We sell hobby aircraft online, mostly to beginners and often as gifts. We need a micro FPV quadcopter with a camera: it flies indoors and in calm gardens, films, and shows the live picture on a phone. Beginners hit walls and furniture, and parcels get thrown about. Each broken arm or dead motor is a return, so it must take knocks and be repairable at home. Cost matters a lot: it sits at the lower end of the middle of the market.

It must bind to our 2.4 GHz transmitter and fly on our 3.7 V, 500 mAh stick pack. The pack's body is 18 × 7 × 55.5 mm, with a 19.8 × 7.8 mm cap at one end. It weighs 13.5 g and gives up to 12.5 A. Video is saved on a micro SD card.

The maker moulds small plastic parts and assembles electronics. Small moulded bores hold ±0.03 mm at best. Final assembly is by hand, with one size of screwdriver.

| Need | Target or limit |
|---|---|
| Yearly volume | 50,000 |
| Size, ready to fly | at most 180 × 180 × 60 mm |
| Flying mass | 52 g wanted, 65 g at most |
| Hovering time per charge | 0.11 h |
| Mean power in hover | 17 W |
| Video | 1280 × 720, live to a phone 20 m away on 5.8 GHz Wi-Fi |
| Camera angle | set before flight, from level to at least 25° down |
| Picture with camera level | free of propellers |
| Flat wall, craft leaning up to 30° toward it | blades don't touch |
| Drop onto a wooden floor | 1 m, flies again |
| Motor replacement | no soldering |
| Radio approval | FCC Part 15, EU Radio Equipment Directive |

---

**What the air and the floor ask for**

The pack fixes the energy: 3.7 V × 0.5 Ah = 1.85 Wh. At 17 W that is 0.109 h, so there is nothing to spare. My mass tally is motors 20 g, pack 13.5, frame 11.5, canopy 3.5, control board 2.5, camera parts with antenna and card 5.5, propellers with screws 1.5, and propeller rings 3. That makes 61 g, above the 52 g wanted, and I size everything for 61. Each rotor then hovers on 15.2 g.

In flight an arm is hardly loaded. Full thrust of 0.3 N, acting 35 mm from the arm's root, gives 10 N·mm. The craft merely resting on one foot gives 0.60 N × 78 mm = 47 N·mm, before any impact. Landings size the frame.

**Rotors below the arms**

Propellers on top are the usual choice, but the lens looks out at 33 mm height between the front rotors. Above motor pods whose tops stand 41 mm from the floor, the blades would turn only some 13 mm over its axis. I hang the motors shaft-down instead, so the blades turn at 10.5 mm, 22 mm below the axis. With the lens level, a 16:9 picture up to about 90° across is clear of blades.

The price is that the craft needs real legs. Each arm runs on past its pod, bends down outside the disc and ends in a curved foot 43 mm from the motor axis. The leg passes about 7 mm outside the blade tips. Along x the feet reach 79.7 mm and the blades 70 mm. Leaning 30° toward a wall, the feet alone would lead by only 3 mm, 69 mm to 66 mm, and a chair leg or a child's finger could get between them and meet the blades. So each disc has a ring at blade height, 4 mm outside the tips, which reaches 71 mm at that lean. Under the arms the frame's mould couldn't free the rings, so the four are one separate polypropylene part of 3 g. Short bridges join them, and two prongs on each ring snap round a leg from below. The rings are 2 mm wide and 1.8 mm high. A section 1 mm wide and 3 mm high would save 0.5 g, but a finger's push from the side would bend it almost five times as far.

**Motor and propeller**

Brushless motors would last longer, but each needs a three-phase driver. A brushed coreless motor needs one MOSFET, which suits the price. I buy 8.5 × 20 mm motors in clockwise and counter-clockwise pairs. They turn 46,000 rpm unloaded at 3.7 V, which is 0.77 mN·m per ampere. At 2.2 A and 29,500 rpm they give 1.6 mN·m, where I estimate 30 g of thrust, or twice the weight from four. Hover takes about 1.6 × 15.2/30 = 0.81 mN·m, or at most 1.05 A each from the pack. With 0.45 A for the camera that is up to 4.65 A, or 17.2 W.

The size limit would admit 70 mm propellers at 90 mm pitch. For the same thrust, torque grows with diameter, so each winding would carry about a sixth more current and heat up a third more, with little saved at the pack. I stay at 60 mm propellers on an 80 mm pitch.

Propellers are moulded in PA6, green in front and white behind, so the pilot can see which way the craft points. They press straight onto the 1 mm shaft. The bore is 0.94 ± 0.03 mm and 3.4 mm deep. At its widest, after 0.7 % swelling, it is 0.977 mm, still under the shaft's 1 mm. Its grip once the nylon has relaxed must be tested at the motor's 3 mN·m peak.

**One frame, no joints at the arm roots**

Separate arms would make a cheap spare, but they put screws and a joint exactly where landing bends most. I mould tray, arms, pods, legs and battery cradle in one shot of PC-ABS. It is tough, and it doesn't swell with moisture as PA6 would, so the motor fits stay put. The arms are channels open below with 0.9 mm walls. Their flanges thicken toward the tray, where four cross ribs carry the bending from side to side. The mould has two halves and one side core, which forms the battery's tunnel and leaves to the rear.

Each motor pushes up into its pod until two hooks snap about 0.4 mm under the can. Thrust presses the motor against a ledge under the dome, so the hooks carry none of it. Slots through the dome let the mould's steel reach down and form the hooks. The slots widen upward at 3° a side so that this steel shuts cleanly. Crush ribs centre the can, and two ribs beside the end cap's boss take the torque.

Motor leads run inside the arm channels. They cross over the disc, so a clip pinches them at 40 mm from the centre. A loose lead could be drawn into the blades.

**Pack, boards and current**

The pack slides in from the rear under the deck, with at least 0.2 mm a side. Two foam pads press it down, and a front wall stops it. Its end stands 6.6 mm behind the tray, for fingers to pull.

All the electronics on one board would take about 2,100 mm², or some 60 mm at 36 mm wide. Only about 50 mm is free behind the lens, and a longer body would roof over more of the rotor discs. So I stack two boards, 3 mm apart. The control board, 27 × 32 mm, holds receiver, gyro and motor drivers. The camera board above it puts the card socket at the canopy's flank. Eight identical 1.4 × 4 mm screws hold both, so one screwdriver does.

A blocked motor would draw 3.7 V/0.6 Ω = 6.2 A through a 4 A plug. The board therefore limits each motor to 3.9 A and all four to 9.5 A, within the pack's 12.5 A. With the camera's 0.45 A that makes up to 10 A. The battery plug's rating must be checked against that. A short in the battery leads would bypass this limit, so the red lead has a 12 A fuse, soldered on right behind the battery plug. The motors plug in, so replacing one needs no soldering. The camera's feed plug fits no motor socket.

**Aiming the lens**

A servo would add about 2 g and a driver for a setting made before take-off. A hand-set hinge does it. The lens module is glued into a moulded ABS holder with two stub pins, which snap into springy cheeks of the frame. A rubber washer on each pin, 1 mm thick in a 0.75 mm gap, keeps the angle. The moving parts weigh under 2 g with their centre within 4 mm of the pivot, so gravity asks for less than 0.1 mN·m. A heel stops the holder at level and a lip at 30° down. The flat cable has a loop for the movement.

**Two radios and a cover**

In flight the phone is usually below the craft, so the Wi-Fi antenna hangs under the battery as a thin upright board. The control receiver's wire aerial leaves at the front, above the pack. The antenna ends only 0.8 mm above the floor, and I estimate that the legs sink 0.5 mm under the craft's weight. A hard landing will touch it, so it sits in a rubber mount and can lean over.

The canopy is moulded polypropylene, 0.95 mm thick, and snaps over two barbs. The camera board turns 0.45 A × 3.7 V = 1.7 W into heat, so the shoulders and flanks are slotted.

**Assembly and service**

Pads and motors go in from below. Then come the control board, motor plugs, lens unit, camera board and feed plug, antenna and its coaxial plug, canopy, propellers, rings, card and pack. To change a motor, unplug the pack and take out the card, which reaches into the canopy's slot. Then take off the propeller and canopy, unscrew the camera board where it covers the plug, unplug the leads and spread the hooks.

**Against the brief**

- Size: met, 160 × 160 × 50 mm over feet and canopy.
- Mass: an estimated 61 g is only 4 g inside the 65 g limit, so it must be weighed, with the leads, battery plug and fuse that the tally omits. The 52 g wanted is missed by 9 g; motors and pack alone take 33.5 g, so is 61 g acceptable?
- Hovering time: to be tested. At 17 W the sum gives 0.109 h to an empty pack, and the motors stop at 3.2 V, so that is slightly short. But power goes with thrust^1.5, so I expect 4 × 2.2 A × 3.7 V × (15.2/30)^1.5 + 1.7 W = 13.4 W, or 0.138 h to empty.
- Power: up to 17.2 W on paper, slightly over the 17 W, but 13.4 W by the closer sum above, to be tested.
- Video: 1280 × 720 met by the module; recording to the card and the 20 m reach are to be tested.
- Camera angle: range met, 0 to 30°. Whether it holds in a bump is to be tested.
- Clear picture when level: met for lenses up to about 90° across; the module's angle isn't specified yet and must stay within that. The front rings, 41 mm ahead of the lens and 21 mm below it, show in the lower corners beyond about 85°. At full tilt, a lens wider than about 50° sees the discs at the sides, and one wider than about 30° sees their rings.
- Flat wall: met when the craft leans at rest. At 30° the rings touch first, with 5 mm to spare for the blades. A hard bump, which bends the legs and rings, is to be tested.
- 1 m drop: not shown, 0.60 J, with legs and antenna first in line. If 0.60 N sinks the legs 0.5 mm, they absorb only about 0.04 J before the propeller hubs, 8.2 mm up, strike the floor. The load on shafts and end caps must be worked out, and the legs stiffened or given lower stops, before the drop is tested.
- Parcels: no packing is designed yet; the craft must be dropped in its box.
- Motor replacement without soldering: met, provided that spare motors are sold with their plugs fitted.
- Radio approval, and binding to the transmitter: to be tested.
- Volume: moulded and die-cut parts suit 50,000 a year. Cost is not worked out, and must be before moulds are ordered.

Four weak spots remain. The rings stop a finger that comes from the side, but from above or below it can still reach the blades, and the instructions must warn of that. Is a warning enough for gifts, or must the rings get a grille? Pulling off a fresh propeller may take 35 to 70 N by my estimate, while the hooks hold about 20 N, so the user must hold the motor can. Only 3.3 mm of it shows on the outer side, so a forked lever for the 2.4 mm gap above the hub must be added. A broken leg means a new frame, which must be sold as a spare with pads and antenna glued in. And unplugging the pack is the only switch. Merely asleep, the craft would draw 0.9 mA and empty a last 50 mAh in about 55 hours, and a cell drained that far can burn when recharged. So once it has wound the motors down at 3.2 V, the control board cuts off its own supply until the pack is replugged. The 200 kΩ divider that reads the cell then draws 3.2 V/200 kΩ = 0.016 mA. With leakage I allow 0.02 mA, at which the last 50 mAh lasts 2,500 hours, or over three months. The instructions must still say "unplug after flying".

I won't release the craft before its rings have stayed on in the 1 m drop and the cut-off has been tried on a nearly empty pack.

design.py (build123d, millimetres) builds the pieces and their assembly, and ends with product, the parts list, where each made piece names the folder of its shop programs. Its other words: bodies: what moves as one, the first standing still; joins: how the copies of a body hold; joints: a tree, each at 0 in the pose drawn; holds_by: the pair that keeps a setting, or hand, or load; stops: copies that meet at the end of a range; cables: drawn only; order: each copy with the way it comes from, and how far; show: about six seconds of the product at work; comes_out: pulls right out; yearly: how many are made in a year; spec: the ratings, loads, sizes and flows of such a product; drives: what moves each axis; tools: tool points with their payload; balances: it walks, flies, swims or balances; tolerances: datums, sizes and fits that matter, by piece. Part 1 of 2:

FILE: design.py
"""The nose points to -y and the craft's left side to +x; the origin lies on the floor, midway between the motors."""

import copy
import functools
import math

from build123d import *


DRAFT = 1
SLOPE = math.tan(math.radians(DRAFT))
SHUT_OFF = 3  # lean of the faces along which a mould's halves shut on each other
SHUT_SLOPE = math.tan(math.radians(SHUT_OFF))
UP = (Align.CENTER, Align.CENTER, Align.MIN)
DOWN = (Align.CENTER, Align.CENTER, Align.MAX)

# Rotors: corner name, signs of x and y, sense of rotation seen from above (1 counter-clockwise)
MOTOR_PITCH = 80
MOTOR_R = MOTOR_PITCH / math.sqrt(2)
ROTORS = [("front left", 1, -1, -1), ("front right", -1, -1, 1), ("rear right", -1, 1, -1), ("rear left", 1, 1, 1)]
ROTOR_POSE = -15

# Coreless motor 8.5 x 20; its front face is at MOTOR_Z, the shaft points down
MOTOR_Z = 15.7
CAN_D, CAN_L, CAN_WALL = 8.5, 20, 0.4
NOSE_D, NOSE_L = 3, 0.6
SHAFT_D, SHAFT_OUT = 1, 6.4
CAP_D, CAP_OUT, CAP_IN = 7.7, 0.8, 1  # end cap, beyond and inside the can
TUBE_D, TUBE_L = 2.6, 15.4  # central tube
BUSH_D, BUSH_L = 2, 1.6
MAGNET_D, MAGNET_L = 6.2, 13.4
COIL_D, COIL_WALL, COIL_L = 7.4, 0.45, 15.6
COMMUTATOR_D, COMMUTATOR_L, COMMUTATOR_PLATE = 1.8, 2.2, 0.8
TERMINAL, TERMINAL_X = (2, 2.4, 1.6), 0.6  # boss on the end cap, from which the leads leave
LEAD_D, LEAD_PITCH = 0.8, 1  # AWG 26

# Propeller; blade rows: radius, chord, thickness
PROP_D, PROP_PITCH, PROP_ROOT_ANGLE = 60, 26, 24
HUB_D, HUB_L, HUB_TOP = 3.8, 4.5, 12.7
HUB_BORE, HUB_DEPTH = 0.94, HUB_TOP - MOTOR_Z + SHAFT_OUT  # press fit on the 1 mm motor shaft, which bottoms in it
HUB_BORE_LIMIT = 0.03  # plus or minus, as moulded; the widest bore still grips once the nylon has swollen
BLADE_DROP, BLADE_CAMBER, BLADE_EDGE = 2.2, 0.04, 0.35
BLADE = [(1, 2.6, 1.1), (4, 3.2, 1), (8, 6, 0.8), (12, 8.4, 0.7), (16, 9.1, 0.7), (21, 8.3, 0.65), (26, 6.2, 0.6), (PROP_D / 2 + 0.5, 3.2, 0.6)]

# Motor pods; r runs outward along an arm from the craft's centre
POD_TOP, POD_BOTTOM, POD_WAIST, POD_SHOULDER = 41, 13.7, 26.3, 36
POD_D, POD_D_TOP, POD_D_BOTTOM = 10.8, 10.2, 10.5
POD_SEAT = MOTOR_Z + CAN_L + CAP_OUT  # ledge that takes the thrust
POD_ROOM_D, POD_WALL = 7.2, 0.9
SLOT_SIDE_Z, SLOT_OUTER_Z, SLOT_CORNER = 27.8, 32, 0.6  # the slots widen upward from the hooks
FINGER_W, NOTCH_OUTER_Z, NOTCH_INNER_Z = 4.8, 19, 22
HOOK_W, HOOK_NOSE_R, HOOK_BARB, HOOK_UNDERCUT, RELIEF_D = 1.4, 1.5, 0.55, 0.05, 9.1
HOOK_Z = MOTOR_Z - 0.15  # the hooks close with this much play under a seated motor
HOOK_GRIP = 0.1  # the can spreads each finger by this much
GRIP_RIB_D, GRIP_RIB_CRUSH, GRIP_RIBS = 0.8, 0.15, [(45, 20), (119, 23.5)]  # crush ribs centre the can; angle from the arm, lower end
KEY_L, KEY_T, KEY_X, KEY_PLAY = 2, 1.5, 0.4, 0.1  # two ribs at the side slots' ends flank the end cap's boss and take the motor's torque

# Inner arm, a channel that is open below; rows: r, half width, top, height of the rounding
WALL, ARM_WALL = 1, 0.9
ROOT_THICKER, ROOT_FADE_R = 0.5, 38  # the flanges thicken toward the tray
ARM_BOTTOM = 23
ARM_ROOT = (-14, 0, -1.6)  # the straight stretch from the first row to the tray
ARM = [(21.5, 5.5, 28.3, 2), (26, 5.5, 29.6, 2.6), (31, 5.4, 31.2, 3.4), (35.5, 4.8, 32.1, 3.6),
       (40, 3.7, 32.2, 3.2), (44.5, 3.3, 32.3, 3), (48, 3.5, 33.6, 3.2), (50.6, 3.9, 36.3, 4), (52.5, 4.2, 38.6, 4.5), (54, 4.4, 39.5, 4.9)]
ARM_SWEEP = [(32.5, ARM_BOTTOM), (38, ARM_BOTTOM), (36, 27.9), (42, 27.5)]  # poles of the curve by which the underside rises
CLIP_R, CLIP_Z, CLIP_SQUEEZE = 40, 30, 0.2  # ribs that pinch the leads in the channel, clear of the propeller

# Outer beam and leg; rows: r and z of the inner edge, r and z of the outer edge, half width
KNEE = (82.5, 25.4, 84.2, 30.9, 1.75)
BEAM = [(60, 26.3, 60, 31.3, 3), (62.5, 26.3, 62.5, 30.3, 2.4), (66, 26.3, 66, 30, 2.2), (72.5, 26.1, 72.5, 29.7, 2), (78.2, 25.9, 79.2, 29.4, 1.85), (80.7, 25.7, 81.9, 29.7, 1.8), KNEE]
ANKLE = (96.7, 4.4, 98, 4.8, 1.1)
LEG = [KNEE, (85, 24.3, 87.3, 28.5, 1.7), (87.8, 21.7, 90.2, 24.4, 1.6), (90.7, 17.4, 92.9, 18.7, 1.5), (94.1, 10.4, 95.8, 11, 1.3), ANKLE]
FLARE = [ANKLE, (97.4, 2.8, 98.8, 3, 1.3), (98.1, 1.5, 99.6, 1.6, 2), (98.8, 0.4, 100.2, 0.4, 3.6)]
FOOT_R, FOOT_ANGLE, FOOT_W, FOOT_TIP_W, FOOT_T = 43, 20.5, 2, 1.2, 0.9

# Guard, four joined rings round the propellers at blade height; its clips snap onto the legs from below
GUARD_R, GUARD_W, GUARD_T, GUARD_Z = 34, 2, 1.8, HUB_TOP - BLADE_DROP  # inner radius, section, middle height
GUARD_CLIP_W, GUARD_CLIP_H, GUARD_CLIP_GAP, GUARD_PLAY = 4.4, 3, 1.8, 0.05
GUARD_TIP, GUARD_LEAN = (95.3, 11), -19.5  # the prongs end on this line, 0.5 mm short of the leg's outer edge, and so close over its rounding

# Battery, 1S 500 mAh stick pack with an end cap and a 2 mm two-pin connector
CELL_W, CELL_T, CELL_L, CELL_FRONT, CELL_Z = 18, 7, 55.5, -23.8, 17.2
CELL_CAP_W, CELL_CAP_T, CELL_CAP_L, CELL_CAP_END = 19.8, 7.8, 11, 0.9
CELL_CONNECTOR, CELL_KEY = (4.8, 4.5, 3.6), 0.8  # a groove along its top keeps the poles right
CELL_PLUG, CELL_PLUG_PITCH, CELL_LEAD_D = (6, 7, 4.8), 2, 1.4
FUSE, FUSE_X = (3, 7, 3), -1.4  # in the red lead behind the plug, with its solder joints and shrink sleeve; it stands clear of the black lead

# Tray and battery cradle
CRADLE_FRONT, CRADLE_REAR, TRAY_REAR = -25, 20.5, 26
RAIL_IN, RAIL_OUT, RAIL_BOTTOM, RAIL_TOP = 9.2, 10.6, 22, 27.8
FRONT_GAP, FRONT_TOP, FRONT_RETURN, FRONT_CORNER = 8, 26.4, 5, 0.8
STRAPS, STRAP_W, SPINE_W, FLOOR_Z = (-4, 18.3), 4.4, 6, 16
DECK_Z = 24.8
COVE = WALL / 2  # radius of the inside corners between the tray's walls and ribs
TUNNEL_FRONT, TUNNEL_DRAFT = STRAPS[0] - STRAP_W / 2 - 0.2, 0.5  # from here the battery's tunnel widens to the rear
MOUTH_FLARE, MOUTH_L = 0.8, 2  # lead-in for the battery
RIB_Y, RIB_TOP = 3.1, 29  # two cross ribs join the arms' inner flanges under the control board
YOKE_Y, YOKE_X, YOKE_TOPS, YOKE_DIP = 17.4, 13.6, (30.6, 33.4), 30.8  # two taller ones join their outer flanges; the battery leads cross the rear one
SPRUE_Y, SPRUE_D = -9.5, 4  # hole in the deck where the sprue is drilled out
SPONSON_X, SPONSON_L, SPONSON_Z, SPONSON_TOP = 18.4, 9.2, 21.6, 26.4
SEAT_W, SEAT_X = 6.2, 20.2  # across the two seats for the canopy, and their reach
CATCH_X, CATCH_W, CATCH_Z, CATCH_OUT, CATCH_H, CATCH_ANGLE = 18.6, 3.1, 28.65, 0.8, 2, 15  # barbs for the canopy
CATCH_PLAY, CATCH_SIDE_PLAY = 0.25, 0.1  # above and beside the canopy's beads
PAD, PAD_T, PAD_CORNER = (4, 11), 4, 0.8  # foam strips that the battery squeezes by a third
PAD_X, PAD_Y, PAD_SQUEEZE, PAD_RAMP = 6, 10, 1.3, 3  # they lie in channels of the deck and slope, so that the battery's edge slips under them
FORK_W, FORK_T, FORK_TOP, FORK_SQUEEZE, FORK_LEAD_Z = 6.4, 1, 33.4, 0.3, 31.7  # strain relief of the battery leads

# Boards and their screws
BOARD_T, BOARD_HOLE = 0.8, 1.6
SCREW_D, SCREW_L, SCREW_HEAD_D, SCREW_HEAD_H = 1.4, 4, 2.7, 1.15
BOSS_D, PILOT_D, PILOT_DEPTH = 3, 1.1, 3.6
CONTROL_Z, CONTROL_W, CONTROL_L, CONTROL_CORNER = 30.4, 27, 32, 1
CONTROL_SCREWS = [(-7, -13.3), (7, -13.3), (-9.5, 13.3), (9.5, 13.3)]  # the board fits one way only
CAMERA_Z, CAMERA_FRONT, CAMERA_REAR = 34.2, -20.4, 26.4
CAMERA_OUTLINE = [(11.3, CAMERA_FRONT), (12.4, -11), (17.4, -1), (17.4, 14.8), (11, CAMERA_REAR), (-12, CAMERA_REAR), (-12, CAMERA_FRONT)]
REAR_POSTS = 23.8
CAMERA_SCREWS = [(-8.6, -18.2), (8.6, -18.2), (-7.4, REAR_POSTS), (7.4, REAR_POSTS)]

# Connectors; sockets are placed by (x, y, angle) of their mouths
SOCKET, PLUG, PLUG_OUT, PLUG_GRIP = (7.95, 7, 2), (5.6, 6.2, 1.6), 1, 0.04  # Molex Pico-Lock, 2 mm pitch, for the motors
PLUG_PITCH = 2
MOTOR_SOCKETS = [(sx * (CONTROL_W / 2 - 0.4), sy * 5.4, 90 * sx) for _, sx, sy, _ in ROTORS]
FEED_SOCKET, FEED_PLUG, FEED_PITCH, FEED_LEAD_D = (4.25, 5.5, 3.5), (3.2, 4, 2.5), 1.25, 0.6  # Molex PicoBlade, for the camera; it fits no motor socket
FEED_MOUTH = (-11.6, 0, -90)
FEED_PADS = [(-11.6, -14.55), (-11.6, -11.85)]
BATTERY_PADS = [(-1.9, 14), (1.9, 14)]
AERIAL_PAD = (11.4, -14.2)
CARD, CARD_Y = (15, 11, 0.8), 7  # micro SD
CARD_SOCKET, CARD_MOUTH, CARD_OUT = (15.95, 13.85, 1.68), 16.9, 1.6  # Hirose DM3AT; the latched card stands CARD_OUT out of it
CARD_END = CARD_MOUTH + CARD_OUT
USB, USB_MOUTH, USB_LIP = (7.5, 5.1, 2.45), (6.9, 1.85), (0.7, 0.25)  # micro USB B; its flared lip hangs over the board's edge
USB_MOUTH_Y = CAMERA_REAR + USB_LIP[0]
FLEX_SOCKET, FLEX_MOUTH = (9.2, 5.7, 2), CAMERA_FRONT + 0.8  # Hirose FH12-12S
COAX_AT = (10.9, -8)  # U.FL

# Lens holder, about its pivot
PIVOT_Y, PIVOT_Z, TILT = -27.2, 32.8, 30
HOLDER_W, HOLDER_UP, HOLDER_DOWN, HOLDER_FRONT, HOLDER_BACK = 12.8, 5.5, 6, 7.8, 4
HOLDER_CHIN, HOLDER_RECESS_D = 3.6, 9.6
LIP_W, LIP_T, LIP_DOWN = 4, 1.2, 7.4  # lip under the chin, which meets the front wall at full tilt
LIP_Y = (CRADLE_FRONT - 0.2 - PIVOT_Y - LIP_DOWN * math.sin(math.radians(TILT))) / math.cos(math.radians(TILT))
HEEL_W, HEEL_T, HEEL_BACK = 6, 1.5, 6.4  # heel that rests on the frame when the lens is level
CHIN_SEAM = (0.4, 0.2)
WASHER_D, WASHER_T, WASHER_GAP = 5.2, 1, 0.75  # rubber washers spring the cheeks apart and keep the tilt
CHEEK_T, CHEEK_W, CHEEK_ABOVE, BRIDGE_T = 1.1, 4.4, 3, 1  # a bridge outside each cheek closes its fork over the pin
PIN_D, PIN_PLAY, PIN_CATCH = 2.4, 0.15, 0.8  # the pins reach PIN_CATCH past the cheeks, under the bridges
PIN_L = WASHER_GAP + CHEEK_T + PIN_CATCH
BARREL_D, BARREL_FRONT, BARREL_FLUTES = 7.4, 7.4, 10
MODULE, MODULE_FRONT = (10, 7.4, 8.6), 4  # sensor block of the lens module

# Wi-Fi antenna under the battery; outline as (y, z). Its rubber mount lets it lean over when a hard landing brings it to the ground
FIN = [(-10.5, 14.2), (-10, 7.4), (-7.6, 6.8), (-4.8, 0.8), (13.2, 0.8), (15.5, 14.2)]
FIN_T, FIN_FEED = 0.8, (-8, 9)
MOUNT_Y, MOUNT_FLANGE, MOUNT_BLOCK = 3.2, (12.2, 11, 1), (7.4, 6, 3.3)
MOUNT_PEG_D, MOUNT_PEG_PITCH = 1.6, 7

# Canopy; rows: y, half widths at CANOPY_LEVELS, (x, z) of the flank and the shoulder, crown
CANOPY_WALL, CANOPY_LEVELS = 0.95, (24, 31, 36.5)
CANOPY = [(-42, (14.6, 12.6, 10.2), (8.2, 40), (5.4, 43), 43.6), (-34, (17, 15.2, 12.6), (9.9, 40.3), (6.2, 43.6), 44.3),
          (-26, (19, 17.5, 14.8), (11.4, 41.2), (6.8, 45.1), 46), (-16, (20.3, 19.2, 16.7), (12.8, 42.4), (7.5, 47), 48),
          (-5, (21, 20.2, 18), (13.9, 43.1), (8.1, 48.2), 49.3), (6, (21.2, 20.4, 18.3), (14.1, 43.2), (8.3, 48.4), 49.6),
          (16, (21, 20, 17.8), (13.6, 43), (8.1, 47.9), 49.1), (25, (20.3, 18.7, 16.3), (12.6, 42.8), (7.9, 47.7), 48.8),
          (33, (18.9, 16.6, 14.1), (11.2, 42.8), (7.4, 47.9), 48.8), (42, (16.8, 14.2, 11.9), (9.5, 42.8), (6.6, 48.1), 49.1)]
CANOPY_PULL = 31  # the core leaves along the nose's overhang
FACE_FOOT, FACE_LEAN, FACE_RECESS = (-31.1, 28.6), 29, 0.3
TAIL_FOOT, TAIL_LEAN, TAIL_EDGE_Z = (27.6, 28.3), 30.5, 47.9
RIM = [(-28.6, 28.2), (-26.6, 28.4), (-24.8, 29.6), (-23, 30.6), (-15, 29.6), (-11.4, SPONSON_TOP), (11.4, SPONSON_TOP), (15, 29.6), (23, 30.9), (25.2, 30), (26.8, 28.3)]
WINDOW_W, WINDOW_RISE = 13.8, 11.2  # measured up the face
VENTS, VENT_FIRST, VENT_PITCH, VENT_X, VENT = 5, -0.9, 5.7, 6.4, (2.8, 3.6)
GILLS, GILL_FIRST, GILL_PITCH, GILL_W, GILL_LEAN = 7, -4.6, 2.9, 1.5, 27
GILL_TOP, GILL_BOTTOM = (44.7, 44.1), (39.7, 40.7)  # heights of the first and the last
PANEL_DEPTH = 0.25  # its outline from the side as (y, z), and its upper edge from above as (x, y)
PANEL = [(-33, 44.6), (-29.2, 39.1), (-11, 39.8), (-5.8, 45.8), (19.8, 45.1), (24, 48), (24, 51), (-33, 51)]
PANEL_EDGE = [(6.2, -35), (8.6, -2), (8.9, 26)]
CARD_SLOT, SCOOP_X, SCOOP_LEAN, SCOOP_BEVEL = (14.8, 2.6), 17.8, 25, 55  # a bevel round the slot lets a fingertip push the card home
CREASE, CREASE_W = [(19.5, 39), (27.3, 42.7), (34, 47)], 0.6  # line at which the tail begins, as (y, z)
BEAD_L, BEAD_H = 2.6, 0.8  # snaps under the frame's barbs
HOOPS, HOOP_T, HOOP_H, HOOP_FOOT_Z = (-7.3, 26.4), 0.85, 6, 35.6  # ribs inside the crown keep the flanks from spreading; y of their feet


def hood(foot, crest, half, crown, lean):
    """Section across an arm: flat at foot (r, z), flanks that lean in, rounded at crest (r, z)."""
    base, top, side = Vector(foot[0], 0, foot[1]), Vector(crest[0], 0, crest[1]), Vector(0, 1, 0)
    up, rise = (top - base).normalized(), (top - base).length - crown
    spring, neck = base + up * rise, half - lean * rise
    handle, tip = spring + up * crown * 4 / 3, neck - lean * crown * 4 / 3
    return Wire([Edge.make_line(base - side * half, base + side * half), Edge.make_line(base + side * half, spring + side * neck),
                 Edge.make_bezier(spring + side * neck, handle + side * tip, handle - side * tip, spring - side * neck),
                 Edge.make_line(spring - side * neck, base - side * half)])


@functools.cache
def arm_body(wall=0.0):
    """The inner arm along +x, or with a wall the channel in it; it reaches below the arm's underside."""
    sections, base, rows = [], ARM_BOTTOM - 1 - wall, even(ARM, 16)
    for k, (r, half, top, crown) in enumerate(rows):
        before, after = rows[max(k - 1, 0)], rows[min(k + 1, len(rows) - 1)]
        steep = math.hypot(1, (after[2] - before[2]) / (after[0] - before[0]))
        flange = wall + ROOT_THICKER * wall / ARM_WALL * max((ROOT_FADE_R - r) / (ROOT_FADE_R - ARM[0][0]), 0) ** 2
        r += wall * (k == len(rows) - 1)
        sections.append(hood((r, base), (r, top - wall * min(steep, 1.4)), half - flange, crown - 0.7 * wall, 2 * SLOPE))
    return Solid.make_loft(sections) + Solid.extrude(Face(sections[0]), Vector(ARM_ROOT) * (1 + wall / 10))


def even(rows, count):
    """Rows at even steps along their first two columns, on curves that pass through the given ones and never overshoot them."""
    steps = [math.dist(a[:2], b[:2]) for a, b in zip(rows, rows[1:])]
    rates = [[(v - u) / h for u, v in zip(a, b)] for a, b, h in zip(rows, rows[1:], steps)]
    slopes = [rates[0], *([2 * p * q / (p + q) if p * q > 0 else 0 for p, q in zip(a, b)] for a, b in zip(rates, rates[1:])), rates[-1]]
    spaced = []
    for i in range(count):
        run, k = i * sum(steps) / (count - 1), 0
        while k < len(steps) - 1 and run > steps[k]:
            run, k = run - steps[k], k + 1
        t, h = run / steps[k], steps[k]
        spaced.append([(1 + 2 * t) * (1 - t) ** 2 * a + t * (1 - t) ** 2 * h * p + t * t * (3 - 2 * t) * b + t * t * (t - 1) * h * q
                       for a, b, p, q in zip(rows[k], rows[k + 1], slopes[k], slopes[k + 1])])
    return spaced


def limb_body(rows):
    """A stretch of beam or leg, rounded on its outer side."""
    return Solid.make_loft([hood(row[:2], row[2:4], row[4], min(0.55 * math.dist(row[:2], row[2:4]), 1.9), 0.09) for row in rows])


@functools.cache
def groove_body(grown=0.0):
    """The groove under the beam and down the inside of the leg, where it runs out."""
    sections = []
    for row in even(BEAM[1:5] + LEG, 16):
        inner, across = Vector(*row[:2]), Vector(*row[2:4]) - Vector(*row[:2])
        depth = 2.6 * math.tanh((across.length - 1.5 * WALL) / 2.6) + grown
        foot, crest = inner - across.normalized() * (0.8 + grown), inner + across.normalized() * depth
        sections.append(hood((foot.X, foot.Y), (crest.X, crest.Y), 0.55 * row[4] + grown, 0.3 * depth + 0.3, 0.07))
    return Solid.make_loft(sections)


def pod_room(grown=0.0):
    """The motor's bore with its thrust ledge and the room for the leads under the dome, about the pod's axis."""
    bore, room, top = CAN_D / 2 - 0.03 + grown, POD_ROOM_D / 2 + grown, POD_TOP - POD_WALL + grown
    with BuildPart() as hollow:
        with BuildSketch(Plane.XZ):
            with BuildLine():
                Polyline((0, top), (0, POD_BOTTOM - 1), (bore + (POD_SEAT - POD_BOTTOM + 1) * SLOPE * 0.75, POD_BOTTOM - 1), (bore, POD_SEAT + grown), (room, POD_SEAT + grown))
                Bezier((room, POD_SEAT + grown), (room - 0.1, top - 0.9), (room * 0.6, top), (0, top))
            make_face()
        revolve(axis=Axis.Z)
    return hollow.part


def pod_slot(bottom, corner=SLOT_CORNER):
    """A slot through the dome and down the pod's wall, toward +x of the pod. Its sides and its arched inner end lean out from a hook's outline."""
    low, high = ((z - HOOK_Z) * SHUT_SLOPE for z in (bottom, POD_TOP + 1))
    with BuildPart() as slot:
        with BuildSketch(Plane.YZ) as outline:
            Polygon((-HOOK_W / 2 - low, bottom), (HOOK_W / 2 + low, bottom), (HOOK_W / 2 + high, POD_TOP + 1), (-HOOK_W / 2 - high, POD_TOP + 1), align=None)
            if corner:
                fillet(outline.vertices().group_by(Axis.Y)[0], corner)
        extrude(amount=POD_D / 2 + 0.4)
        with Locations((CAN_D / 2 - HOOK_BARB + HOOK_NOSE_R, 0, HOOK_Z - 3)):
            Cone(HOOK_NOSE_R - 3 * SHUT_SLOPE, HOOK_NOSE_R + high + SHUT_SLOPE, POD_TOP + 5 - HOOK_Z, align=UP, mode=Mode.INTERSECT)
    return slot.part


def pod_slots():
    return [Rot(0, 0, angle) * pod_slot(bottom) for angle, bottom in ((0, SLOT_OUTER_Z), (90, SLOT_SIDE_Z), (270, SLOT_SIDE_Z))]


@functools.cache
def outrigger():
    """One arm along +x, with its pod, beam, leg and foot."""
    pod = Pos(MOTOR_R, 0, 0)
    with BuildPart() as arm:
        add(arm_body())
        with BuildSketch(Plane.XZ):  # the underside sweeps up over the propeller
            with BuildLine():
                Bezier(*ARM_SWEEP)
                Polyline(ARM_SWEEP[0], (0, ARM_BOTTOM), (0, 0), (MOTOR_R, 0), (MOTOR_R, POD_WAIST + 0.1), ARM_SWEEP[-1])
            make_face()
        extrude(amount=POD_D, both=True, mode=Mode.SUBTRACT)

        with BuildSketch(Plane.XZ.shift_origin((MOTOR_R, 0, 0))):  # pod
            with BuildLine():
                Polyline((0, POD_TOP), (0, POD_BOTTOM), (POD_D_BOTTOM / 2, POD_BOTTOM), (POD_D / 2, POD_WAIST - 0.1), (POD_D_TOP / 2, POD_SHOULDER))
                Bezier((POD_D_TOP / 2, POD_SHOULDER), (POD_D_TOP / 2 - 0.1, POD_TOP - 1.4), (POD_D_TOP * 0.3, POD_TOP), (0, POD_TOP))
            make_face()
        revolve(axis=Axis((MOTOR_R, 0, 0), (0, 0, 1)))
        for rows in (even(BEAM, 14), even(LEG, 14), FLARE):
            add(limb_body(rows))

        with BuildSketch():  # foot, an arc about the motor's axis
            heel = Vector(MOTOR_R, 0)
            tips = [[heel + Vector(FOOT_R + out, 0).rotate(Axis.Z, side * FOOT_ANGLE) for out in (-FOOT_TIP_W / 2, FOOT_TIP_W / 2)] for side in (-1, 1)]
            with BuildLine():
                for edge, out in enumerate((-FOOT_W / 2, FOOT_W / 2)):
                    ThreePointArc(tips[0][edge], heel + Vector(FOOT_R + out, 0), tips[1][edge])
                for side, (inner, outer) in zip((-1, 1), tips):
                    SagittaArc(inner, outer, side * 0.4 * FOOT_TIP_W)
            make_face()
        extrude(amount=FOOT_T)

        add(arm_body(ARM_WALL), mode=Mode.SUBTRACT)
        add(groove_body(), mode=Mode.SUBTRACT)
        add(pod * pod_room(), mode=Mode.SUBTRACT)
        with BuildPart(mode=Mode.PRIVATE) as keys:  # key ribs under the dome, with a lead-in
            gap, foot, roof = TERMINAL[1] + 2 * KEY_PLAY, POD_SEAT + 0.4, POD_TOP - POD_WALL - 0.1
            with BuildSketch(Plane.XY.offset(roof)):
                with GridLocations(0, gap + KEY_T, 1, 2):
                    Rectangle(KEY_L, KEY_T)
            extrude(amount=foot - roof, taper=DRAFT)
            chamfer(keys.edges().group_by(Axis.Z)[0].filter_by(Axis.X).sort_by(Axis.Y)[1:3], 0.35)
        add(pod * Pos(KEY_X, 0, 0) * keys.part)
        add([pod * slot for slot in pod_slots()], mode=Mode.SUBTRACT)

        with BuildSketch(Plane.XZ.shift_origin((MOTOR_R, 0, 0))) as notches:  # they leave two fingers
            for side, top, rise in ((1, NOTCH_OUTER_Z, 0), (-1, NOTCH_INNER_Z, 2.6)):
                Polygon(*[(side * r, z) for r, z in ((FINGER_W / 2 - 0.15, POD_BOTTOM - 1), (POD_D * 0.6, POD_BOTTOM - 1), (POD_D * 0.6, top + rise), (FINGER_W / 2, top))][::side], align=None)
            fillet([v for v in notches.vertices() if abs(v.X) < FINGER_W and v.Y > POD_BOTTOM], 0.9)
        extrude(amount=POD_D / 2 + 0.2, both=True, mode=Mode.SUBTRACT)

        with BuildPart(mode=Mode.PRIVATE) as relief:  # the fingers are relieved under the side slots
            add(pod_slot(HOOK_Z, 0))
            with Locations((0, 0, HOOK_Z)):
                Cone(RELIEF_D / 2, RELIEF_D / 2 + (SLOT_SIDE_Z + 1 - HOOK_Z) * SLOPE * 0.75, SLOT_SIDE_Z + 1 - HOOK_Z, rotation=(0, 0, 180), align=UP, mode=Mode.INTERSECT)
        add([pod * Rot(0, 0, angle) * relief.part for angle in (90, 270)], mode=Mode.SUBTRACT)
        with BuildPart(mode=Mode.PRIVATE) as hook:  # a hook under the can with a lead-in, and a land that grips the can above it
            with BuildSketch(Plane.XZ.rotated((0, 0, -45))):
                lip, root, land = CAN_D / 2 - HOOK_BARB - 0.05, CAN_D / 2 + 0.5, CAN_D / 2 - HOOK_GRIP
                Polygon((lip, HOOK_Z + HOOK_UNDERCUT), (lip, HOOK_Z - 0.3), (root - 0.25, POD_BOTTOM + 0.1), (root, POD_BOTTOM + 0.1), (root, NOTCH_OUTER_Z), (root - 0.1, NOTCH_OUTER_Z),
                        (land, NOTCH_OUTER_Z - 1.5), (land, HOOK_Z), align=None)
            revolve(axis=Axis.Z, revolution_arc=90)
            add(pod_slot(POD_BOTTOM, 0), mode=Mode.INTERSECT)
        add([pod * Rot(0, 0, angle) * hook.part for angle in (90, 270)])

        for angle, bottom in GRIP_RIBS:
            with BuildPart(mode=Mode.PRIVATE) as rib:  # drafted crush rib with a pointed lead-in
                with BuildSketch(Plane.XZ):
                    Polygon((0, bottom), (GRIP_RIB_D / 2 - (POD_SEAT - bottom - 2) * SLOPE * 0.6, bottom + 2), (GRIP_RIB_D / 2, POD_SEAT + 0.2), (0, POD_SEAT + 0.2), align=None)
                revolve(axis=Axis.Z)
            add([pod * Rot(0, 0, side * angle) * Pos((CAN_D + GRIP_RIB_D) / 2 - GRIP_RIB_CRUSH, 0, 0) * rib.part for side in (-1, 1)])

        with BuildPart(mode=Mode.PRIVATE) as clip:  # clip for the leads, with a lead-in
            with BuildSketch(Plane.YZ.offset(CLIP_R)):
                half, foot = LEAD_D - CLIP_SQUEEZE / 2, CLIP_Z - 1.4
                Polygon((half + 0.5, foot), (POD_D / 2, foot), (POD_D / 2, POD_SHOULDER), (half, POD_SHOULDER), (half, foot + 0.6), align=None)
                mirror(about=Plane.YZ)
            extrude(amount=0.35, both=True)
            add(arm_body(ARM_WALL / 2), mode=Mode.INTERSECT)
        add(clip.part)
    return arm.part


def arm_place(sx, sy):
    return Rot(0, 0, math.degrees(math.atan2(sy, sx)))


TUNNEL_SLOPE = math.tan(math.radians(TUNNEL_DRAFT))
PAD_PLACES = [Location((side * PAD_X, PAD_Y, CELL_Z + CELL_T - PAD_SQUEEZE + PAD_T), (PAD_RAMP, 0, 0)) for side in (-1, 1)]  # middles of their glued faces


def inside_corners(part, chosen):
    """The edges at which two faces of a part meet in a square inside corner, as far as their middles are chosen."""
    normals = {}
    for face in part.faces():
        for edge in face.edges():
            if edge.length > 3 * COVE and chosen(edge.center()):
                normals.setdefault(edge, []).append(face.normal_at(edge.center()))
    return [edge for edge, (first, *_, second) in normals.items() if abs(first.dot(second)) < 0.2 and part.is_inside(edge.center() + (first - second) * 0.01)]


def tunnel_section(y, flare=0.0):
    """Outline of the battery's tunnel at y, with its sides and floor moved out by flare."""
    grown = (y - TUNNEL_FRONT) * TUNNEL_SLOPE
    half, low, high = RAIL_IN + 0.02 + grown + flare, CELL_Z - grown - flare, DECK_Z + 0.02 + grown
    lean = (high - low) * SLOPE
    outline = Face(Wire.make_polygon([(-half - lean, y, low), (half + lean, y, low), (half, y, high), (-half, y, high)]))
    return outline.fillet_2d(COVE, outline.vertices()).outer_wire()


def pad_channel(place, end, wall=0.0):
    """The channel for one foam pad, open toward the rear as far as end, or with a wall the hump over it."""
    front, rear = ((place * Pos(0, side * (PAD[1] / 2 + COVE), 0)).position for side in (-1, 1))
    sections = []
    for y, z in ((front.Y - wall, front.Z), (rear.Y, rear.Z), (end, rear.Z + (end - rear.Y) * TUNNEL_SLOPE)):
        half, low = PAD[0] / 2 + COVE + (y - front.Y) * TUNNEL_SLOPE + wall, DECK_Z - 1 + 1.6 * wall
        sections.append(Wire.make_polygon([(front.X + side * (half - lean), y, height) for side, lean, height in ((-1, 0, low), (1, 0, low), (1, 0.06, z + wall), (-1, 0.06, z + wall))]))
    channel = Solid.make_loft(sections, ruled=True)
    return channel if wall else channel.fillet(COVE, [edge for edge in channel.edges() if DECK_Z < edge.center().Z and end - edge.center().Y > COVE and abs(edge.center().Y - rear.Y) > COVE])


def battery_tunnel(end):
    """The room between deck and floor as far as end, with its flared mouth and the pads' channels; a side core forms it."""
    stations = [(TUNNEL_FRONT, 0), (CRADLE_REAR - MOUTH_L, 0), (CRADLE_REAR + 0.2, MOUTH_FLARE), (end, MOUTH_FLARE)]
    with BuildPart() as tunnel:
        add(Solid.make_loft([tunnel_section(*station) for station in stations], ruled=True))
        add([pad_channel(place, end) for place in PAD_PLACES])
    return tunnel.part


def cross_rib(y, outline):
    """A rib across the deck at y, drafted from its highest point; the outline is its +x half as (x, z)."""
    top = max(z for _, z in outline)
    with BuildPart() as rib:
        with BuildSketch(Plane.XY.offset(top)):
            with Locations((0, y)):
                Rectangle(2 * SPONSON_X, ARM_WALL)
        extrude(amount=DECK_Z - top, taper=-0.75 * DRAFT)
        with BuildSketch(Plane.XZ.offset(-y)):
            Polygon(*outline, *[(-x, z) for x, z in outline[::-1]], align=None)
        extrude(amount=WALL, both=True, mode=Mode.INTERSECT)
    return rib.part


def sponson_outline(inset):
    """Plan of the bay between two arms, on the +x side."""
    half, root = SPONSON_L / 2 - inset, RAIL_OUT - 0.6
    waist = half - 2.2
    with BuildSketch() as plan:
        Polygon((root + 0.6 * inset, -waist), (root + 2.2, -half), (SPONSON_X - inset, -half), (SPONSON_X - inset, half), (root + 2.2, half), (root + 0.6 * inset, waist), align=None)
        if inset < WALL:
            fillet(plan.vertices().group_by(Axis.X)[-1], 1.4 - inset)
        else:
            fillet(plan.vertices(), COVE + 0.2)
    return plan.sketch


CHEEK_X = HOLDER_W / 2 + WASHER_GAP
CHEEK_UNDERSIDE = [(CRADLE_FRONT + 0.2, DECK_Z), (PIVOT_Y - CHEEK_W / 2, FACE_FOOT[1] - 0.6)]
CHEEK_BACK = Plane((CHEEK_X + CHEEK_T, PIVOT_Y, PIVOT_Z), x_dir=(0, 1, 0), z_dir=(1, 0, -SLOPE))  # its outer face
EYE_R = (PIN_D + PIN_PLAY) / 2
BRIDGE_Y, BRIDGE_DOWN = (0.2 - CHEEK_W / 2, CHEEK_W / 2 - 0.45), 1.6


def eye_slot(way):
    """The pin's bore on CHEEK_BACK, drawn out upward (1) or downward (-1)."""
    run = CHEEK_ABOVE + 1
    with BuildSketch() as slot:
        Circle(EYE_R)
        Polygon(*[(way * u, way * v) for u, v in ((-EYE_R, 0), (EYE_R, 0), (EYE_R + run * SLOPE, run), (-EYE_R - run * SLOPE, run))], align=None)
    return slot.sketch


def fork_slot():
    """The slot of a cheek's fork. It ends on a leaning face, on which the two mould halves meet in the eye."""
    with BuildPart() as slot:
        with BuildSketch(CHEEK_BACK):
            add(eye_slot(1))
        extrude(amount=2 * CHEEK_T, both=True)
        split(bisect_by=Plane(CHEEK_BACK.from_local_coords((0, -BRIDGE_DOWN)), z_dir=(-1, 0, SHUT_SLOPE)))
    return slot.part


@functools.cache
def cheek():
    """A springy cheek on the +x side: a fork takes the lens holder's pin, and the pin's end snaps under a bridge."""
    top, half = PIVOT_Z + CHEEK_ABOVE, CHEEK_W / 2
    with BuildPart() as bridge:
        with BuildSketch(CHEEK_BACK):
            Polygon((BRIDGE_Y[0], -BRIDGE_DOWN), (BRIDGE_Y[1], -BRIDGE_DOWN), (BRIDGE_Y[1] - 0.05, CHEEK_ABOVE - 0.1), (BRIDGE_Y[0] + 0.05, CHEEK_ABOVE - 0.1), align=None)
            add(eye_slot(-1), mode=Mode.SUBTRACT)
        extrude(amount=BRIDGE_T)
        with BuildSketch(Plane.XZ.offset(-PIVOT_Y)):  # its ramp for the pin, and its drafted back
            x = CHEEK_X + CHEEK_T
            Polygon((x, top - 0.9), (x + 0.5, top), (x, top), align=None)
            Polygon((x + BRIDGE_T - 0.05, PIVOT_Z - BRIDGE_DOWN - 0.1), (x + 2, PIVOT_Z - BRIDGE_DOWN - 0.1), (x + 2, top), (x + BRIDGE_T - 0.12, top), align=None)
        extrude(amount=half, both=True, mode=Mode.SUBTRACT)
    with BuildPart() as eye:
        with BuildSketch(Plane.YZ):
            Polygon(CHEEK_UNDERSIDE[0], (CRADLE_FRONT + WALL, DECK_Z), (CRADLE_FRONT + WALL, FRONT_TOP + 1), (PIVOT_Y + half + 0.2, PIVOT_Z - 2), (PIVOT_Y + half + 0.1, top),
                    (PIVOT_Y - half + 0.1, top), CHEEK_UNDERSIDE[1], align=None)
        extrude(amount=RAIL_OUT)
        with BuildSketch(CHEEK_BACK):
            Rectangle(4 * CHEEK_W, 2 * (top - DECK_Z))
        extrude(amount=-CHEEK_T, mode=Mode.INTERSECT)
        chamfer(eye.edges().group_by(Axis.Z)[-1].filter_by(Axis.Y).group_by(Axis.X)[0], 0.5)  # lead-in for the washer
        add(bridge.part)
        add(fork_slot(), mode=Mode.SUBTRACT)
    return eye.part


CATCH_RUN = Vector(0, 1, 0).rotate(Axis.X, CANOPY_PULL)  # barbs and beads slant with the side core that frees the beads
CATCH_RISE = math.tan(math.radians(CATCH_ANGLE))


def catch_sides():
    """The drafted wedge between the sides of a barb."""
    with BuildPart() as wedge:
        with BuildSketch(Plane.YZ):
            with Locations((0, SPONSON_Z)):
                Trapezoid(CATCH_W + 2 * (CATCH_Z - SPONSON_Z) * SHUT_SLOPE, CATCH_Z + 2 * CATCH_H - SPONSON_Z, 90 - SHUT_OFF, align=(Align.CENTER, Align.MIN))
        extrude(amount=SEAT_X + 2)
    return wedge.part


@functools.cache
def catch():
    """The arm with a barb that stands on the sponson on the +x side."""
    barb, root, face = CATCH_Z + CATCH_OUT * CATCH_RISE, SPONSON_Z + 2 * WALL, CATCH_X + CATCH_OUT - BEAD_H - CATCH_SIDE_PLAY
    with BuildPart() as arm:
        with BuildSketch(Plane.XZ):
            Polygon((SPONSON_X - WALL, root), (face - 0.06, root), (face, CATCH_Z), (CATCH_X + CATCH_OUT, barb), (CATCH_X + CATCH_OUT, barb + 0.3),
                    (CATCH_X - 0.2, CATCH_Z + CATCH_H), (SPONSON_X - WALL + 0.15, CATCH_Z + CATCH_H), align=None)
        extrude(amount=CATCH_W, dir=CATCH_RUN, both=True)
        add(catch_sides(), mode=Mode.INTERSECT)
        split(bisect_by=Plane.XY.offset(SPONSON_TOP))
    return arm.part


@functools.cache
def make_frame():
    floor, rise = FLOOR_Z, (TRAY_REAR - TUNNEL_FRONT) * TUNNEL_SLOPE
    with BuildPart() as frame:
        with BuildSketch(Plane.XZ.offset(-CRADLE_FRONT - WALL / 2)):  # side walls of the cradle and the tray
            Polygon((RAIL_IN + (DECK_Z - floor) * SLOPE, floor), (RAIL_OUT - (ARM_BOTTOM - floor) * SLOPE, floor), (RAIL_OUT, ARM_BOTTOM),
                    (RAIL_OUT - (RAIL_TOP - ARM_BOTTOM) * SLOPE, RAIL_TOP), (RAIL_IN + 0.1, RAIL_TOP), (RAIL_IN, DECK_Z), align=None)
            mirror(about=Plane.YZ)
        extrude(amount=CRADLE_FRONT + WALL / 2 - TRAY_REAR)
        for y, flare in ((CRADLE_REAR - MOUTH_L - 0.4, -0.1), (CRADLE_REAR + 0.2, MOUTH_FLARE - 0.15)):  # the rear strap and its posts flare with the tunnel's mouth
            with BuildSketch(Plane.XZ.offset(-y)):
                with Locations((0, ARM_BOTTOM + 0.3)):
                    Trapezoid(2 * (RAIL_OUT + flare), ARM_BOTTOM + 0.3 - floor + flare, 90 - DRAFT, rotation=180, align=(Align.CENTER, Align.MIN))
        loft()
        with BuildSketch(Plane.YZ):  # openings beside the battery; the posts between them carry the straps
            front, (first, last), half = CRADLE_FRONT + FRONT_RETURN, STRAPS, STRAP_W / 2
            Polygon((CRADLE_FRONT - 1, floor - 1), (first - half + 0.1, floor - 1), (first - half - 0.1, RAIL_BOTTOM), (front + 3, RAIL_BOTTOM), (front, CELL_Z), (CRADLE_FRONT - 1, CELL_Z), align=None)
            Polygon((first + half - 0.1, floor - 1), (last - half + 0.1, floor - 1), (last - half - 0.1, RAIL_BOTTOM), (first + half + 2, RAIL_BOTTOM), (first + half, CELL_Z), align=None)
            Polygon((last + half - 0.1, floor - 1), (TRAY_REAR + 1, floor - 1), (TRAY_REAR + 1, DECK_Z), (CRADLE_REAR + 0.1, DECK_Z), align=None)
        extrude(amount=RAIL_OUT + 1, both=True, mode=Mode.SUBTRACT)

        with BuildSketch(Plane.XY.offset(FRONT_TOP)):  # front wall, which stops the battery and the tilted lens holder
            with Locations((0, CRADLE_FRONT + WALL / 2)):
                RectangleRounded(2 * RAIL_OUT + 0.3, WALL + 0.4, 0.5)
        extrude(amount=CELL_Z - FRONT_TOP, taper=DRAFT)
        with BuildSketch(Plane.XZ.offset(-CRADLE_FRONT)):
            with Locations((0, CELL_Z - 1)):
                Trapezoid(FRONT_GAP + 0.3, CELL_T + 1, 90 - DRAFT, align=(Align.CENTER, Align.MIN))
        extrude(amount=2 * WALL, both=True, mode=Mode.SUBTRACT)
        with BuildSketch(Plane.XZ.offset(1 - CRADLE_FRONT)):  # its two lugs have round corners
            with Locations((0, CELL_Z)):
                Rectangle(2 * RAIL_OUT + 2, 1.6 * FRONT_CORNER)
                with GridLocations(RAIL_OUT + FRONT_GAP / 2 + 0.1, 0, 2, 1):
                    RectangleRounded(RAIL_OUT - FRONT_GAP / 2 - 0.15, CELL_T, FRONT_CORNER, align=(Align.CENTER, Align.MIN), mode=Mode.SUBTRACT)
        extrude(amount=-FRONT_RETURN - 2, mode=Mode.SUBTRACT)

        with BuildSketch(Plane.YZ):  # deck
            underside = [(CRADLE_FRONT + 0.5, DECK_Z), (-RIB_Y, DECK_Z), (TRAY_REAR, DECK_Z)]
            Polygon(*underside, (TRAY_REAR, DECK_Z + ARM_WALL + rise), *[(y, z + ARM_WALL) for y, z in underside[1::-1]], align=None)
        extrude(amount=RAIL_IN + 0.5, both=True)
        add([pad_channel(place, TRAY_REAR, ARM_WALL) for place in PAD_PLACES])
        with Locations((0, PIVOT_Y + HEEL_BACK - 1.2, PIVOT_Z - HOLDER_DOWN)), GridLocations(HEEL_W - 1.5, 0, 2, 1):  # two ribs under the lens holder's heel
            Box(WALL, -YOKE_Y - PIVOT_Y - HEEL_BACK + 1.2, PIVOT_Z - HOLDER_DOWN - DECK_Z - 0.5, align=(Align.CENTER, Align.MIN, Align.MAX))
        root = (RAIL_OUT - 0.5, DECK_Z + 0.5)
        for side in (-1, 1):  # cross ribs carry the arms' bending from side to side
            add(cross_rib(side * RIB_Y, [root, (RAIL_OUT - 0.5, RAIL_TOP - 0.2), (RAIL_IN - 0.6, RIB_TOP)]))
        front, rear = YOKE_TOPS
        shoulder = [root, (RAIL_OUT - 0.5, RAIL_TOP - 1.2), (YOKE_X, RAIL_TOP - 0.2), (YOKE_X, RAIL_TOP + 0.6)]
        add(cross_rib(-YOKE_Y, [*shoulder, (RAIL_OUT, front)]))
        add(cross_rib(YOKE_Y, [*shoulder, (RAIL_IN - 0.6, rear), (FORK_W / 2 + 1.2, rear), (FORK_W / 2 - 0.2, YOKE_DIP)]))
        for width, thickness, top in ((2 * RAIL_IN + 0.6, 0.9 * FORK_T, RAIL_TOP - 0.3), (FORK_W, FORK_T, FORK_TOP)):  # a rib ties the rear posts to the rails and carries the fork
            with BuildSketch(Plane.XY.offset(top)):
                with Locations((0, REAR_POSTS)):
                    Rectangle(width, thickness)
            extrude(amount=DECK_Z + 0.5 - top, taper=-0.75 * DRAFT)
        with BuildSketch(Plane.XZ.offset(-REAR_POSTS)):
            half, bottom = CELL_LEAD_D - FORK_SQUEEZE / 2, FORK_LEAD_Z - CELL_LEAD_D / 2 - 0.1
            Polygon((-half, bottom), (half, bottom), (half, FORK_TOP - 0.6), (half + 0.5, FORK_TOP), (-half - 0.5, FORK_TOP), (-half, FORK_TOP - 0.6), align=None)
        extrude(amount=FORK_T, both=True, mode=Mode.SUBTRACT)
        fillet(inside_corners(frame.part, lambda at: abs(at.X) < RAIL_IN + 0.08 and (at.Z > DECK_Z - COVE or at.Y < 0)), COVE)  # deck, rails, front wall and ribs
        with Locations((0, SPRUE_Y, DECK_Z + ARM_WALL)):
            Hole(SPRUE_D / 2)
        with BuildSketch(Plane.XY.offset(floor)):  # floor: two straps and a spine
            with Locations(*[(0, y) for y in STRAPS]):
                Rectangle(2 * RAIL_IN + 1.4, STRAP_W - 0.2)
            with Locations((0, sum(STRAPS) / 2)):
                Rectangle(SPINE_W, STRAPS[1] - STRAPS[0])
            with Locations((0, MOUNT_Y)), GridLocations(0, MOUNT_PEG_PITCH, 1, 2):
                Circle(MOUNT_PEG_D / 2 + 0.05, mode=Mode.SUBTRACT)
        extrude(amount=CELL_Z + COVE - floor)

        with BuildPart(mode=Mode.PRIVATE) as sponson:  # it carries two seats for the canopy
            for end in (SPONSON_TOP, SPONSON_Z):
                for z in (ARM_BOTTOM, end):
                    with BuildSketch(Plane.XY.offset(z)):
                        add(sponson_outline(abs(z - ARM_BOTTOM) * SLOPE))
                loft(ruled=True)
            with BuildSketch(Plane.XY.offset(SPONSON_TOP)):
                add(sponson_outline(WALL))
            extrude(amount=SPONSON_Z + WALL - SPONSON_TOP, taper=DRAFT, mode=Mode.SUBTRACT)
            fillet(sponson.edges(Select.LAST).group_by(Axis.Z)[0], COVE)
            with BuildSketch(Plane.XZ):  # under them its wall is drafted the other way
                Polygon((SPONSON_X - 0.5, SPONSON_Z), (SPONSON_X - 0.01, SPONSON_Z), (SPONSON_X + 0.05, SPONSON_TOP), (SPONSON_X - 0.5, SPONSON_TOP), align=None)
            extrude(amount=SEAT_W / 2, both=True)
            with Locations((SEAT_X, 0, SPONSON_TOP)), GridLocations(0, SEAT_W - WALL, 1, 2):
                Box(SEAT_X - SPONSON_X + 0.5, WALL, WALL, align=(Align.MAX, Align.CENTER, Align.MAX))
        add([sponson.part, Rot(0, 0, 180) * sponson.part])
        with BuildPart(mode=Mode.PRIVATE) as lining:  # inside the arms' channels the rails are drafted the other way
            with BuildSketch(Plane.XZ):
                Polygon((RAIL_OUT - 0.3, ARM_BOTTOM), (RAIL_OUT, ARM_BOTTOM), (RAIL_OUT + (RAIL_TOP - ARM_BOTTOM) * SLOPE, RAIL_TOP), (RAIL_OUT - 0.3, RAIL_TOP), align=None)
                mirror(about=Plane.YZ)
            extrude(amount=TRAY_REAR, both=True)
        add([lining.part & arm_place(sx, sy) * arm_body(ARM_WALL / 2) for _, sx, sy, _ in ROTORS])

        for level, places in ((CONTROL_Z, CONTROL_SCREWS), (CAMERA_Z, CAMERA_SCREWS)):  # bosses for the boards, on the deck or on a rail
            for x, y in places:
                height = level - (DECK_Z + 0.5 if abs(x) < RAIL_IN else RAIL_TOP - 0.8)
                with Locations((x, y, level)):
                    Cone(BOSS_D / 2 + height * SLOPE, BOSS_D / 2, height, align=DOWN)
                    Cylinder(PILOT_D / 2, PILOT_DEPTH, align=DOWN, mode=Mode.SUBTRACT)
                    Cone(PILOT_D / 2, PILOT_D / 2 + 0.3, 0.3, align=DOWN, mode=Mode.SUBTRACT)
        add(battery_tunnel(TRAY_REAR + 1), mode=Mode.SUBTRACT)
        split(bisect_by=Plane((0, TRAY_REAR - 0.02, DECK_Z), z_dir=(0, -1, -SLOPE)))  # draft of the rear end

        add([cheek(), catch()])
        add([mirror(cheek(), Plane.YZ, Mode.PRIVATE), mirror(catch(), Plane.YZ, Mode.PRIVATE)])
        add([(arm_place(sx, sy) * copy.deepcopy(outrigger())).split(Plane((sx * (RAIL_OUT - 0.4), 0, 0), z_dir=(sx, 0, 0))) for _, sx, sy, _ in ROTORS], clean=False)
    return frame.part


@functools.cache
def canopy_body(wall=0.0):
    """The canopy's untrimmed form, or the room a wall inside it."""
    sections = []
    for k, (y, widths, flank, shoulder, crown) in enumerate(CANOPY):
        half = [*zip(widths, CANOPY_LEVELS), flank, shoulder, (shoulder[0] / 2, crown - (crown - shoulder[1]) * 0.15)]
        points = [Vector(x, y, z) for x, z in half + [(0, crown)] + [(-x, z) for x, z in half[::-1]]]
        steps = [0, 1, 1.85, 2.85, 3.85, 4.5, 5.1]
        steps += [2 * steps[-1] - s for s in steps[-2::-1]]
        outer = Edge.make_spline(points, parameters=steps)
        y += wall * ((k == len(CANOPY) - 1) - (k == 0))
        points = [Vector(p.X, y, p.Z) + (outer.tangent_at(p).cross(Vector(0, 1, 0))) * wall for p in points]
        sections.append(Wire([Edge.make_spline(points, parameters=steps), Edge.make_line(points[-1], points[0])]))
    return Solid.make_loft(sections)


def face_plane(depth=0.0):
    """The overhanging plane of the nose, so far inside its rim; its normal points out."""
    lean = math.radians(FACE_LEAN)
    return Plane((0, *FACE_FOOT), x_dir=(1, 0, 0), z_dir=(0, -math.cos(lean), -math.sin(lean))).offset(-depth)


def along(foot, lean, z):
    return foot[0] + (z - foot[1]) * math.tan(math.radians(lean)), z


def canopy_vents():
    """Five vents along each shoulder, cut along the mould's pull."""
    pull = Vector(0, 0, 1).rotate(Axis.X, CANOPY_PULL)
    with BuildPart() as vents:
        with BuildSketch(Plane.XY.offset(CANOPY[5][4] - 4)):
            with Locations((0, VENT_FIRST + VENT_PITCH * (VENTS - 1) / 2 + 3 * math.tan(math.radians(CANOPY_PULL)))), GridLocations(2 * VENT_X, VENT_PITCH, 2, VENTS):
                RectangleRounded(*VENT, 0.3)
        extrude(amount=6, dir=pull)
    return vents.part


def canopy_gills(stock):
    """Slanted cooling slots through both flanks, narrower by stock on each side; the last one is a small triangle."""
    with BuildPart() as gills:
        with BuildSketch(Plane.YZ):
            for k in range(GILLS):
                top, bottom = (a + (b - a) * k / (GILLS - 1) for a, b in (GILL_TOP, GILL_BOTTOM))
                length = (top - bottom) / math.cos(math.radians(GILL_LEAN))
                with Locations(along((GILL_FIRST + k * GILL_PITCH, top), GILL_LEAN, (top + bottom) / 2)):
                    SlotOverall(length + 0.3 - 2 * stock, GILL_W - 2 * stock, rotation=90 - GILL_LEAN)
            with Locations((GILL_FIRST + GILLS * GILL_PITCH, GILL_TOP[1] - 0.1)):
                Polygon((-1, 0), (-1.8, -1.9), (-1.1, -2), (1.3, 0), align=None)
        extrude(amount=SPONSON_X, both=True)
    return gills.part


def hoop(y):
    """A rib inside the crown, drafted along the mould's pull."""
    foot = Plane((0, y, HOOP_FOOT_Z), x_dir=(1, 0, 0), z_dir=Vector(0, 0, 1).rotate(Axis.X, CANOPY_PULL))
    with BuildPart() as rib:
        with BuildSketch(foot):
            Rectangle(3 * SPONSON_X, HOOP_T)
        extrude(amount=SPONSON_X, taper=-DRAFT / 2)
        add(canopy_body(CANOPY_WALL).moved(Location(foot.z_dir * -HOOP_H)), mode=Mode.SUBTRACT)
    return rib.part


@functools.cache
def bead():
    """The bead in the canopy's wall on the +x side, with a lead-in below."""
    inner, outer = CATCH_X + CATCH_OUT - BEAD_H, CATCH_X + 3
    top = CATCH_Z - CATCH_PLAY + (inner - CATCH_X) * CATCH_RISE
    with BuildPart() as ridge:
        with BuildSketch(Plane.XZ):
            Polygon((inner, top), (inner, top - 0.4), (outer, top - 5), (outer, top + (outer - inner) * CATCH_RISE), align=None)
        extrude(amount=BEAD_L / 2 / CATCH_RUN.Y, dir=CATCH_RUN, both=True)
    return ridge.part


TAIL_EDGE = along(TAIL_FOOT, TAIL_LEAN, TAIL_EDGE_Z)
CARD_Z = CAMERA_Z + BOARD_T + 0.5

@functools.cache
def make_canopy(gill_stock=0.0):
    high = CANOPY[5][4] + 2
    with BuildPart() as skin:  # the shallow fields for the graphics, and the tail's creases
        with BuildSketch(Plane.YZ) as panel:
            Polygon(*PANEL, align=None)
            fillet(panel.vertices(), 1.2)
        extrude(amount=SPONSON_X, both=True)
        with BuildSketch():
            with BuildLine():
                edge = ThreePointArc(*PANEL_EDGE)
                other = mirror(edge, Plane.YZ)
                Line(edge @ 0, other @ 0)
                Line(edge @ 1, other @ 1)
            make_face()
        extrude(amount=high, mode=Mode.SUBTRACT)
        with BuildSketch(Plane.YZ.offset(PANEL_EDGE[0][0])):
            SlotArc(Edge.make_three_point_arc(*CREASE), CREASE_W)
        crease = extrude(amount=SPONSON_X)
        mirror(crease, Plane.YZ)
        add(canopy_body(PANEL_DEPTH), mode=Mode.SUBTRACT)
    with BuildPart() as room:
        add(canopy_body(CANOPY_WALL))
        split(bisect_by=face_plane(FACE_RECESS + CANOPY_WALL), keep=Keep.BOTTOM)
        add([bead(), mirror(bead(), Plane.YZ, Mode.PRIVATE)], mode=Mode.SUBTRACT)
        add([hoop(y) for y in HOOPS], mode=Mode.SUBTRACT)
    with BuildPart() as recess:
        add(canopy_body(CANOPY_WALL - 0.1))
        split(bisect_by=face_plane(FACE_RECESS), keep=Keep.TOP)

    with BuildPart() as canopy:
        add(canopy_body())
        with BuildSketch(Plane.YZ):  # nose, rim with its notches for the arms, open tail
            Polygon(FACE_FOOT, *RIM, TAIL_FOOT, TAIL_EDGE, along(TAIL_EDGE, -CANOPY_PULL, high), along(FACE_FOOT, -FACE_LEAN, high), align=None)
        extrude(amount=2 * SPONSON_X, both=True, mode=Mode.INTERSECT)
        add([room.part, recess.part], mode=Mode.SUBTRACT)
        add(skin.part, mode=Mode.SUBTRACT)
        add(canopy_vents(), mode=Mode.SUBTRACT)
        add(canopy_gills(gill_stock), mode=Mode.SUBTRACT)
        with BuildSketch(Plane.YZ):
            with Locations((CARD_Y, CARD_Z + CARD[2] / 2)):
                SlotOverall(*CARD_SLOT)
        extrude(amount=2 * SPONSON_X, mode=Mode.SUBTRACT)
        with BuildSketch(Plane((SCOOP_X, CARD_Y, CARD_Z + CARD[2] / 2), x_dir=(0, 1, 0), z_dir=Vector(1, 0, 0).rotate(Axis.Y, -SCOOP_LEAN))):
            SlotOverall(CARD_SLOT[0] - 0.4, CARD_SLOT[1] + 0.4)
        extrude(amount=1.2, taper=-SCOOP_BEVEL, mode=Mode.SUBTRACT)
        with BuildSketch(face_plane()):  # lens window, open below
            with Locations((0, WINDOW_RISE)):
                RectangleRounded(WINDOW_W, 16, 1.2, align=(Align.CENTER, Align.MAX))
        extrude(amount=2, both=True, mode=Mode.SUBTRACT)
    return canopy.part


@functools.cache
def make_guard():
    """Four rings joined by bridges; each has a clip with two prongs that close round a leg."""
    low, high, slim = GUARD_Z - GUARD_T / 2, GUARD_Z + GUARD_T / 2, GUARD_T * SLOPE
    with BuildPart() as ring:
        with BuildSketch(Plane.XZ):
            Polygon((GUARD_R, low), (GUARD_R + GUARD_W, low), (GUARD_R + GUARD_W - slim, high), (GUARD_R + slim, high), align=None)
        revolve(axis=Axis.Z)
    with BuildPart() as clip:
        root, bottom, top = MOTOR_R + GUARD_R + GUARD_W / 2, GUARD_Z - GUARD_CLIP_H / 2, GUARD_Z + GUARD_CLIP_H / 2
        with BuildSketch(Plane.XZ):
            Polygon((root, bottom), along(GUARD_TIP, GUARD_LEAN, bottom), along(GUARD_TIP, GUARD_LEAN, top), (root, top), align=None)
        extrude(amount=GUARD_CLIP_W / 2, both=True)
        with Locations((MOTOR_R + GUARD_R + GUARD_W, 0, GUARD_Z)):  # the gap frees the prongs as far as the ring
            Box(2 * GUARD_CLIP_H, GUARD_CLIP_GAP, 2 * GUARD_CLIP_H, align=(Align.MIN, Align.CENTER, Align.CENTER), mode=Mode.SUBTRACT)
        add(limb_body([(a - GUARD_PLAY, b, c + GUARD_PLAY, d, half + GUARD_PLAY) for a, b, c, d, half in even(LEG, 14)]), mode=Mode.SUBTRACT)
    with BuildPart() as guard:
        add([arm_place(sx, sy) * Pos(MOTOR_R, 0, 0) * ring.part for _, sx, sy, _ in ROTORS])
        add([arm_place(sx, sy) * clip.part for _, sx, sy, _ in ROTORS])
        with Locations((0, 0, GUARD_Z)), PolarLocations(MOTOR_PITCH / 2, 4):  # bridges
            Box(GUARD_W, MOTOR_PITCH - 2 * GUARD_R - GUARD_W, GUARD_T)
    return guard.part


def blade_angle(radius):
    return min(math.degrees(math.atan(PROP_PITCH / (2 * math.pi * radius))), PROP_ROOT_ANGLE) * (0.85 if 6 < radius < 14 else 1)


def blade_plane(radius):
    """Plane of a blade's section: x along the chord toward the leading edge, y toward the suction side."""
    angle = math.radians(blade_angle(radius))
    return Plane((radius, 0, -BLADE_DROP), x_dir=(0, math.cos(angle), math.sin(angle)), z_dir=(1, 0, 0))


def blade_section(radius, chord, thickness):
    half, arch, edge = chord / 2, chord * BLADE_CAMBER, BLADE_EDGE / 2
    rake = Vector(math.tan(math.radians(blade_angle(radius))), 1) * edge
    tail, nose = Vector(-half, -arch / 2), Vector(half, -arch / 2)
    upper = Edge.make_bezier(nose + rake, (0.15 * chord, 1.5 * arch + thickness - edge), tail + rake)
    lower = Edge.make_bezier(tail - rake, (0.15 * chord, 1.5 * arch - thickness + edge), nose - rake)
    return blade_plane(radius) * Wire([upper, Edge.make_line(tail + rake, tail - rake), lower, Edge.make_line(nose - rake, nose + rake)])


@functools.cache
def make_propeller_ccw():
    """Turns counter-clockwise seen from above and blows down; the origin is the top of the hub."""
    with BuildPart() as propeller:
        with PolarLocations(0, 2):
            add(Solid.make_loft([blade_section(*row) for row in BLADE]))
        Cylinder(PROP_D / 2, 2 * HUB_L, mode=Mode.INTERSECT)
        with BuildSketch(Plane.XZ) as hub:
            Polygon((0, -HUB_L), (HUB_D / 2, -HUB_L), (HUB_D / 2, 0), (HUB_BORE / 2 + 0.25, 0), (HUB_BORE / 2, -0.3), (HUB_BORE / 2, -HUB_DEPTH), (0, -HUB_DEPTH), align=None)
            low, high = hub.vertices().group_by(Axis.X)[-1].sort_by(Axis.Y)
            fillet(low, 1.1)
            fillet(hub.vertices().group_by(Axis.X)[-1].sort_by(Axis.Y)[-1], 0.3)
        revolve(axis=Axis.Z)
    return propeller.part


@functools.cache
def make_propeller_cw():
    with BuildPart() as propeller:
        add(make_propeller_ccw())
        mirror(about=Plane.XZ, mode=Mode.REPLACE)
    return propeller.part
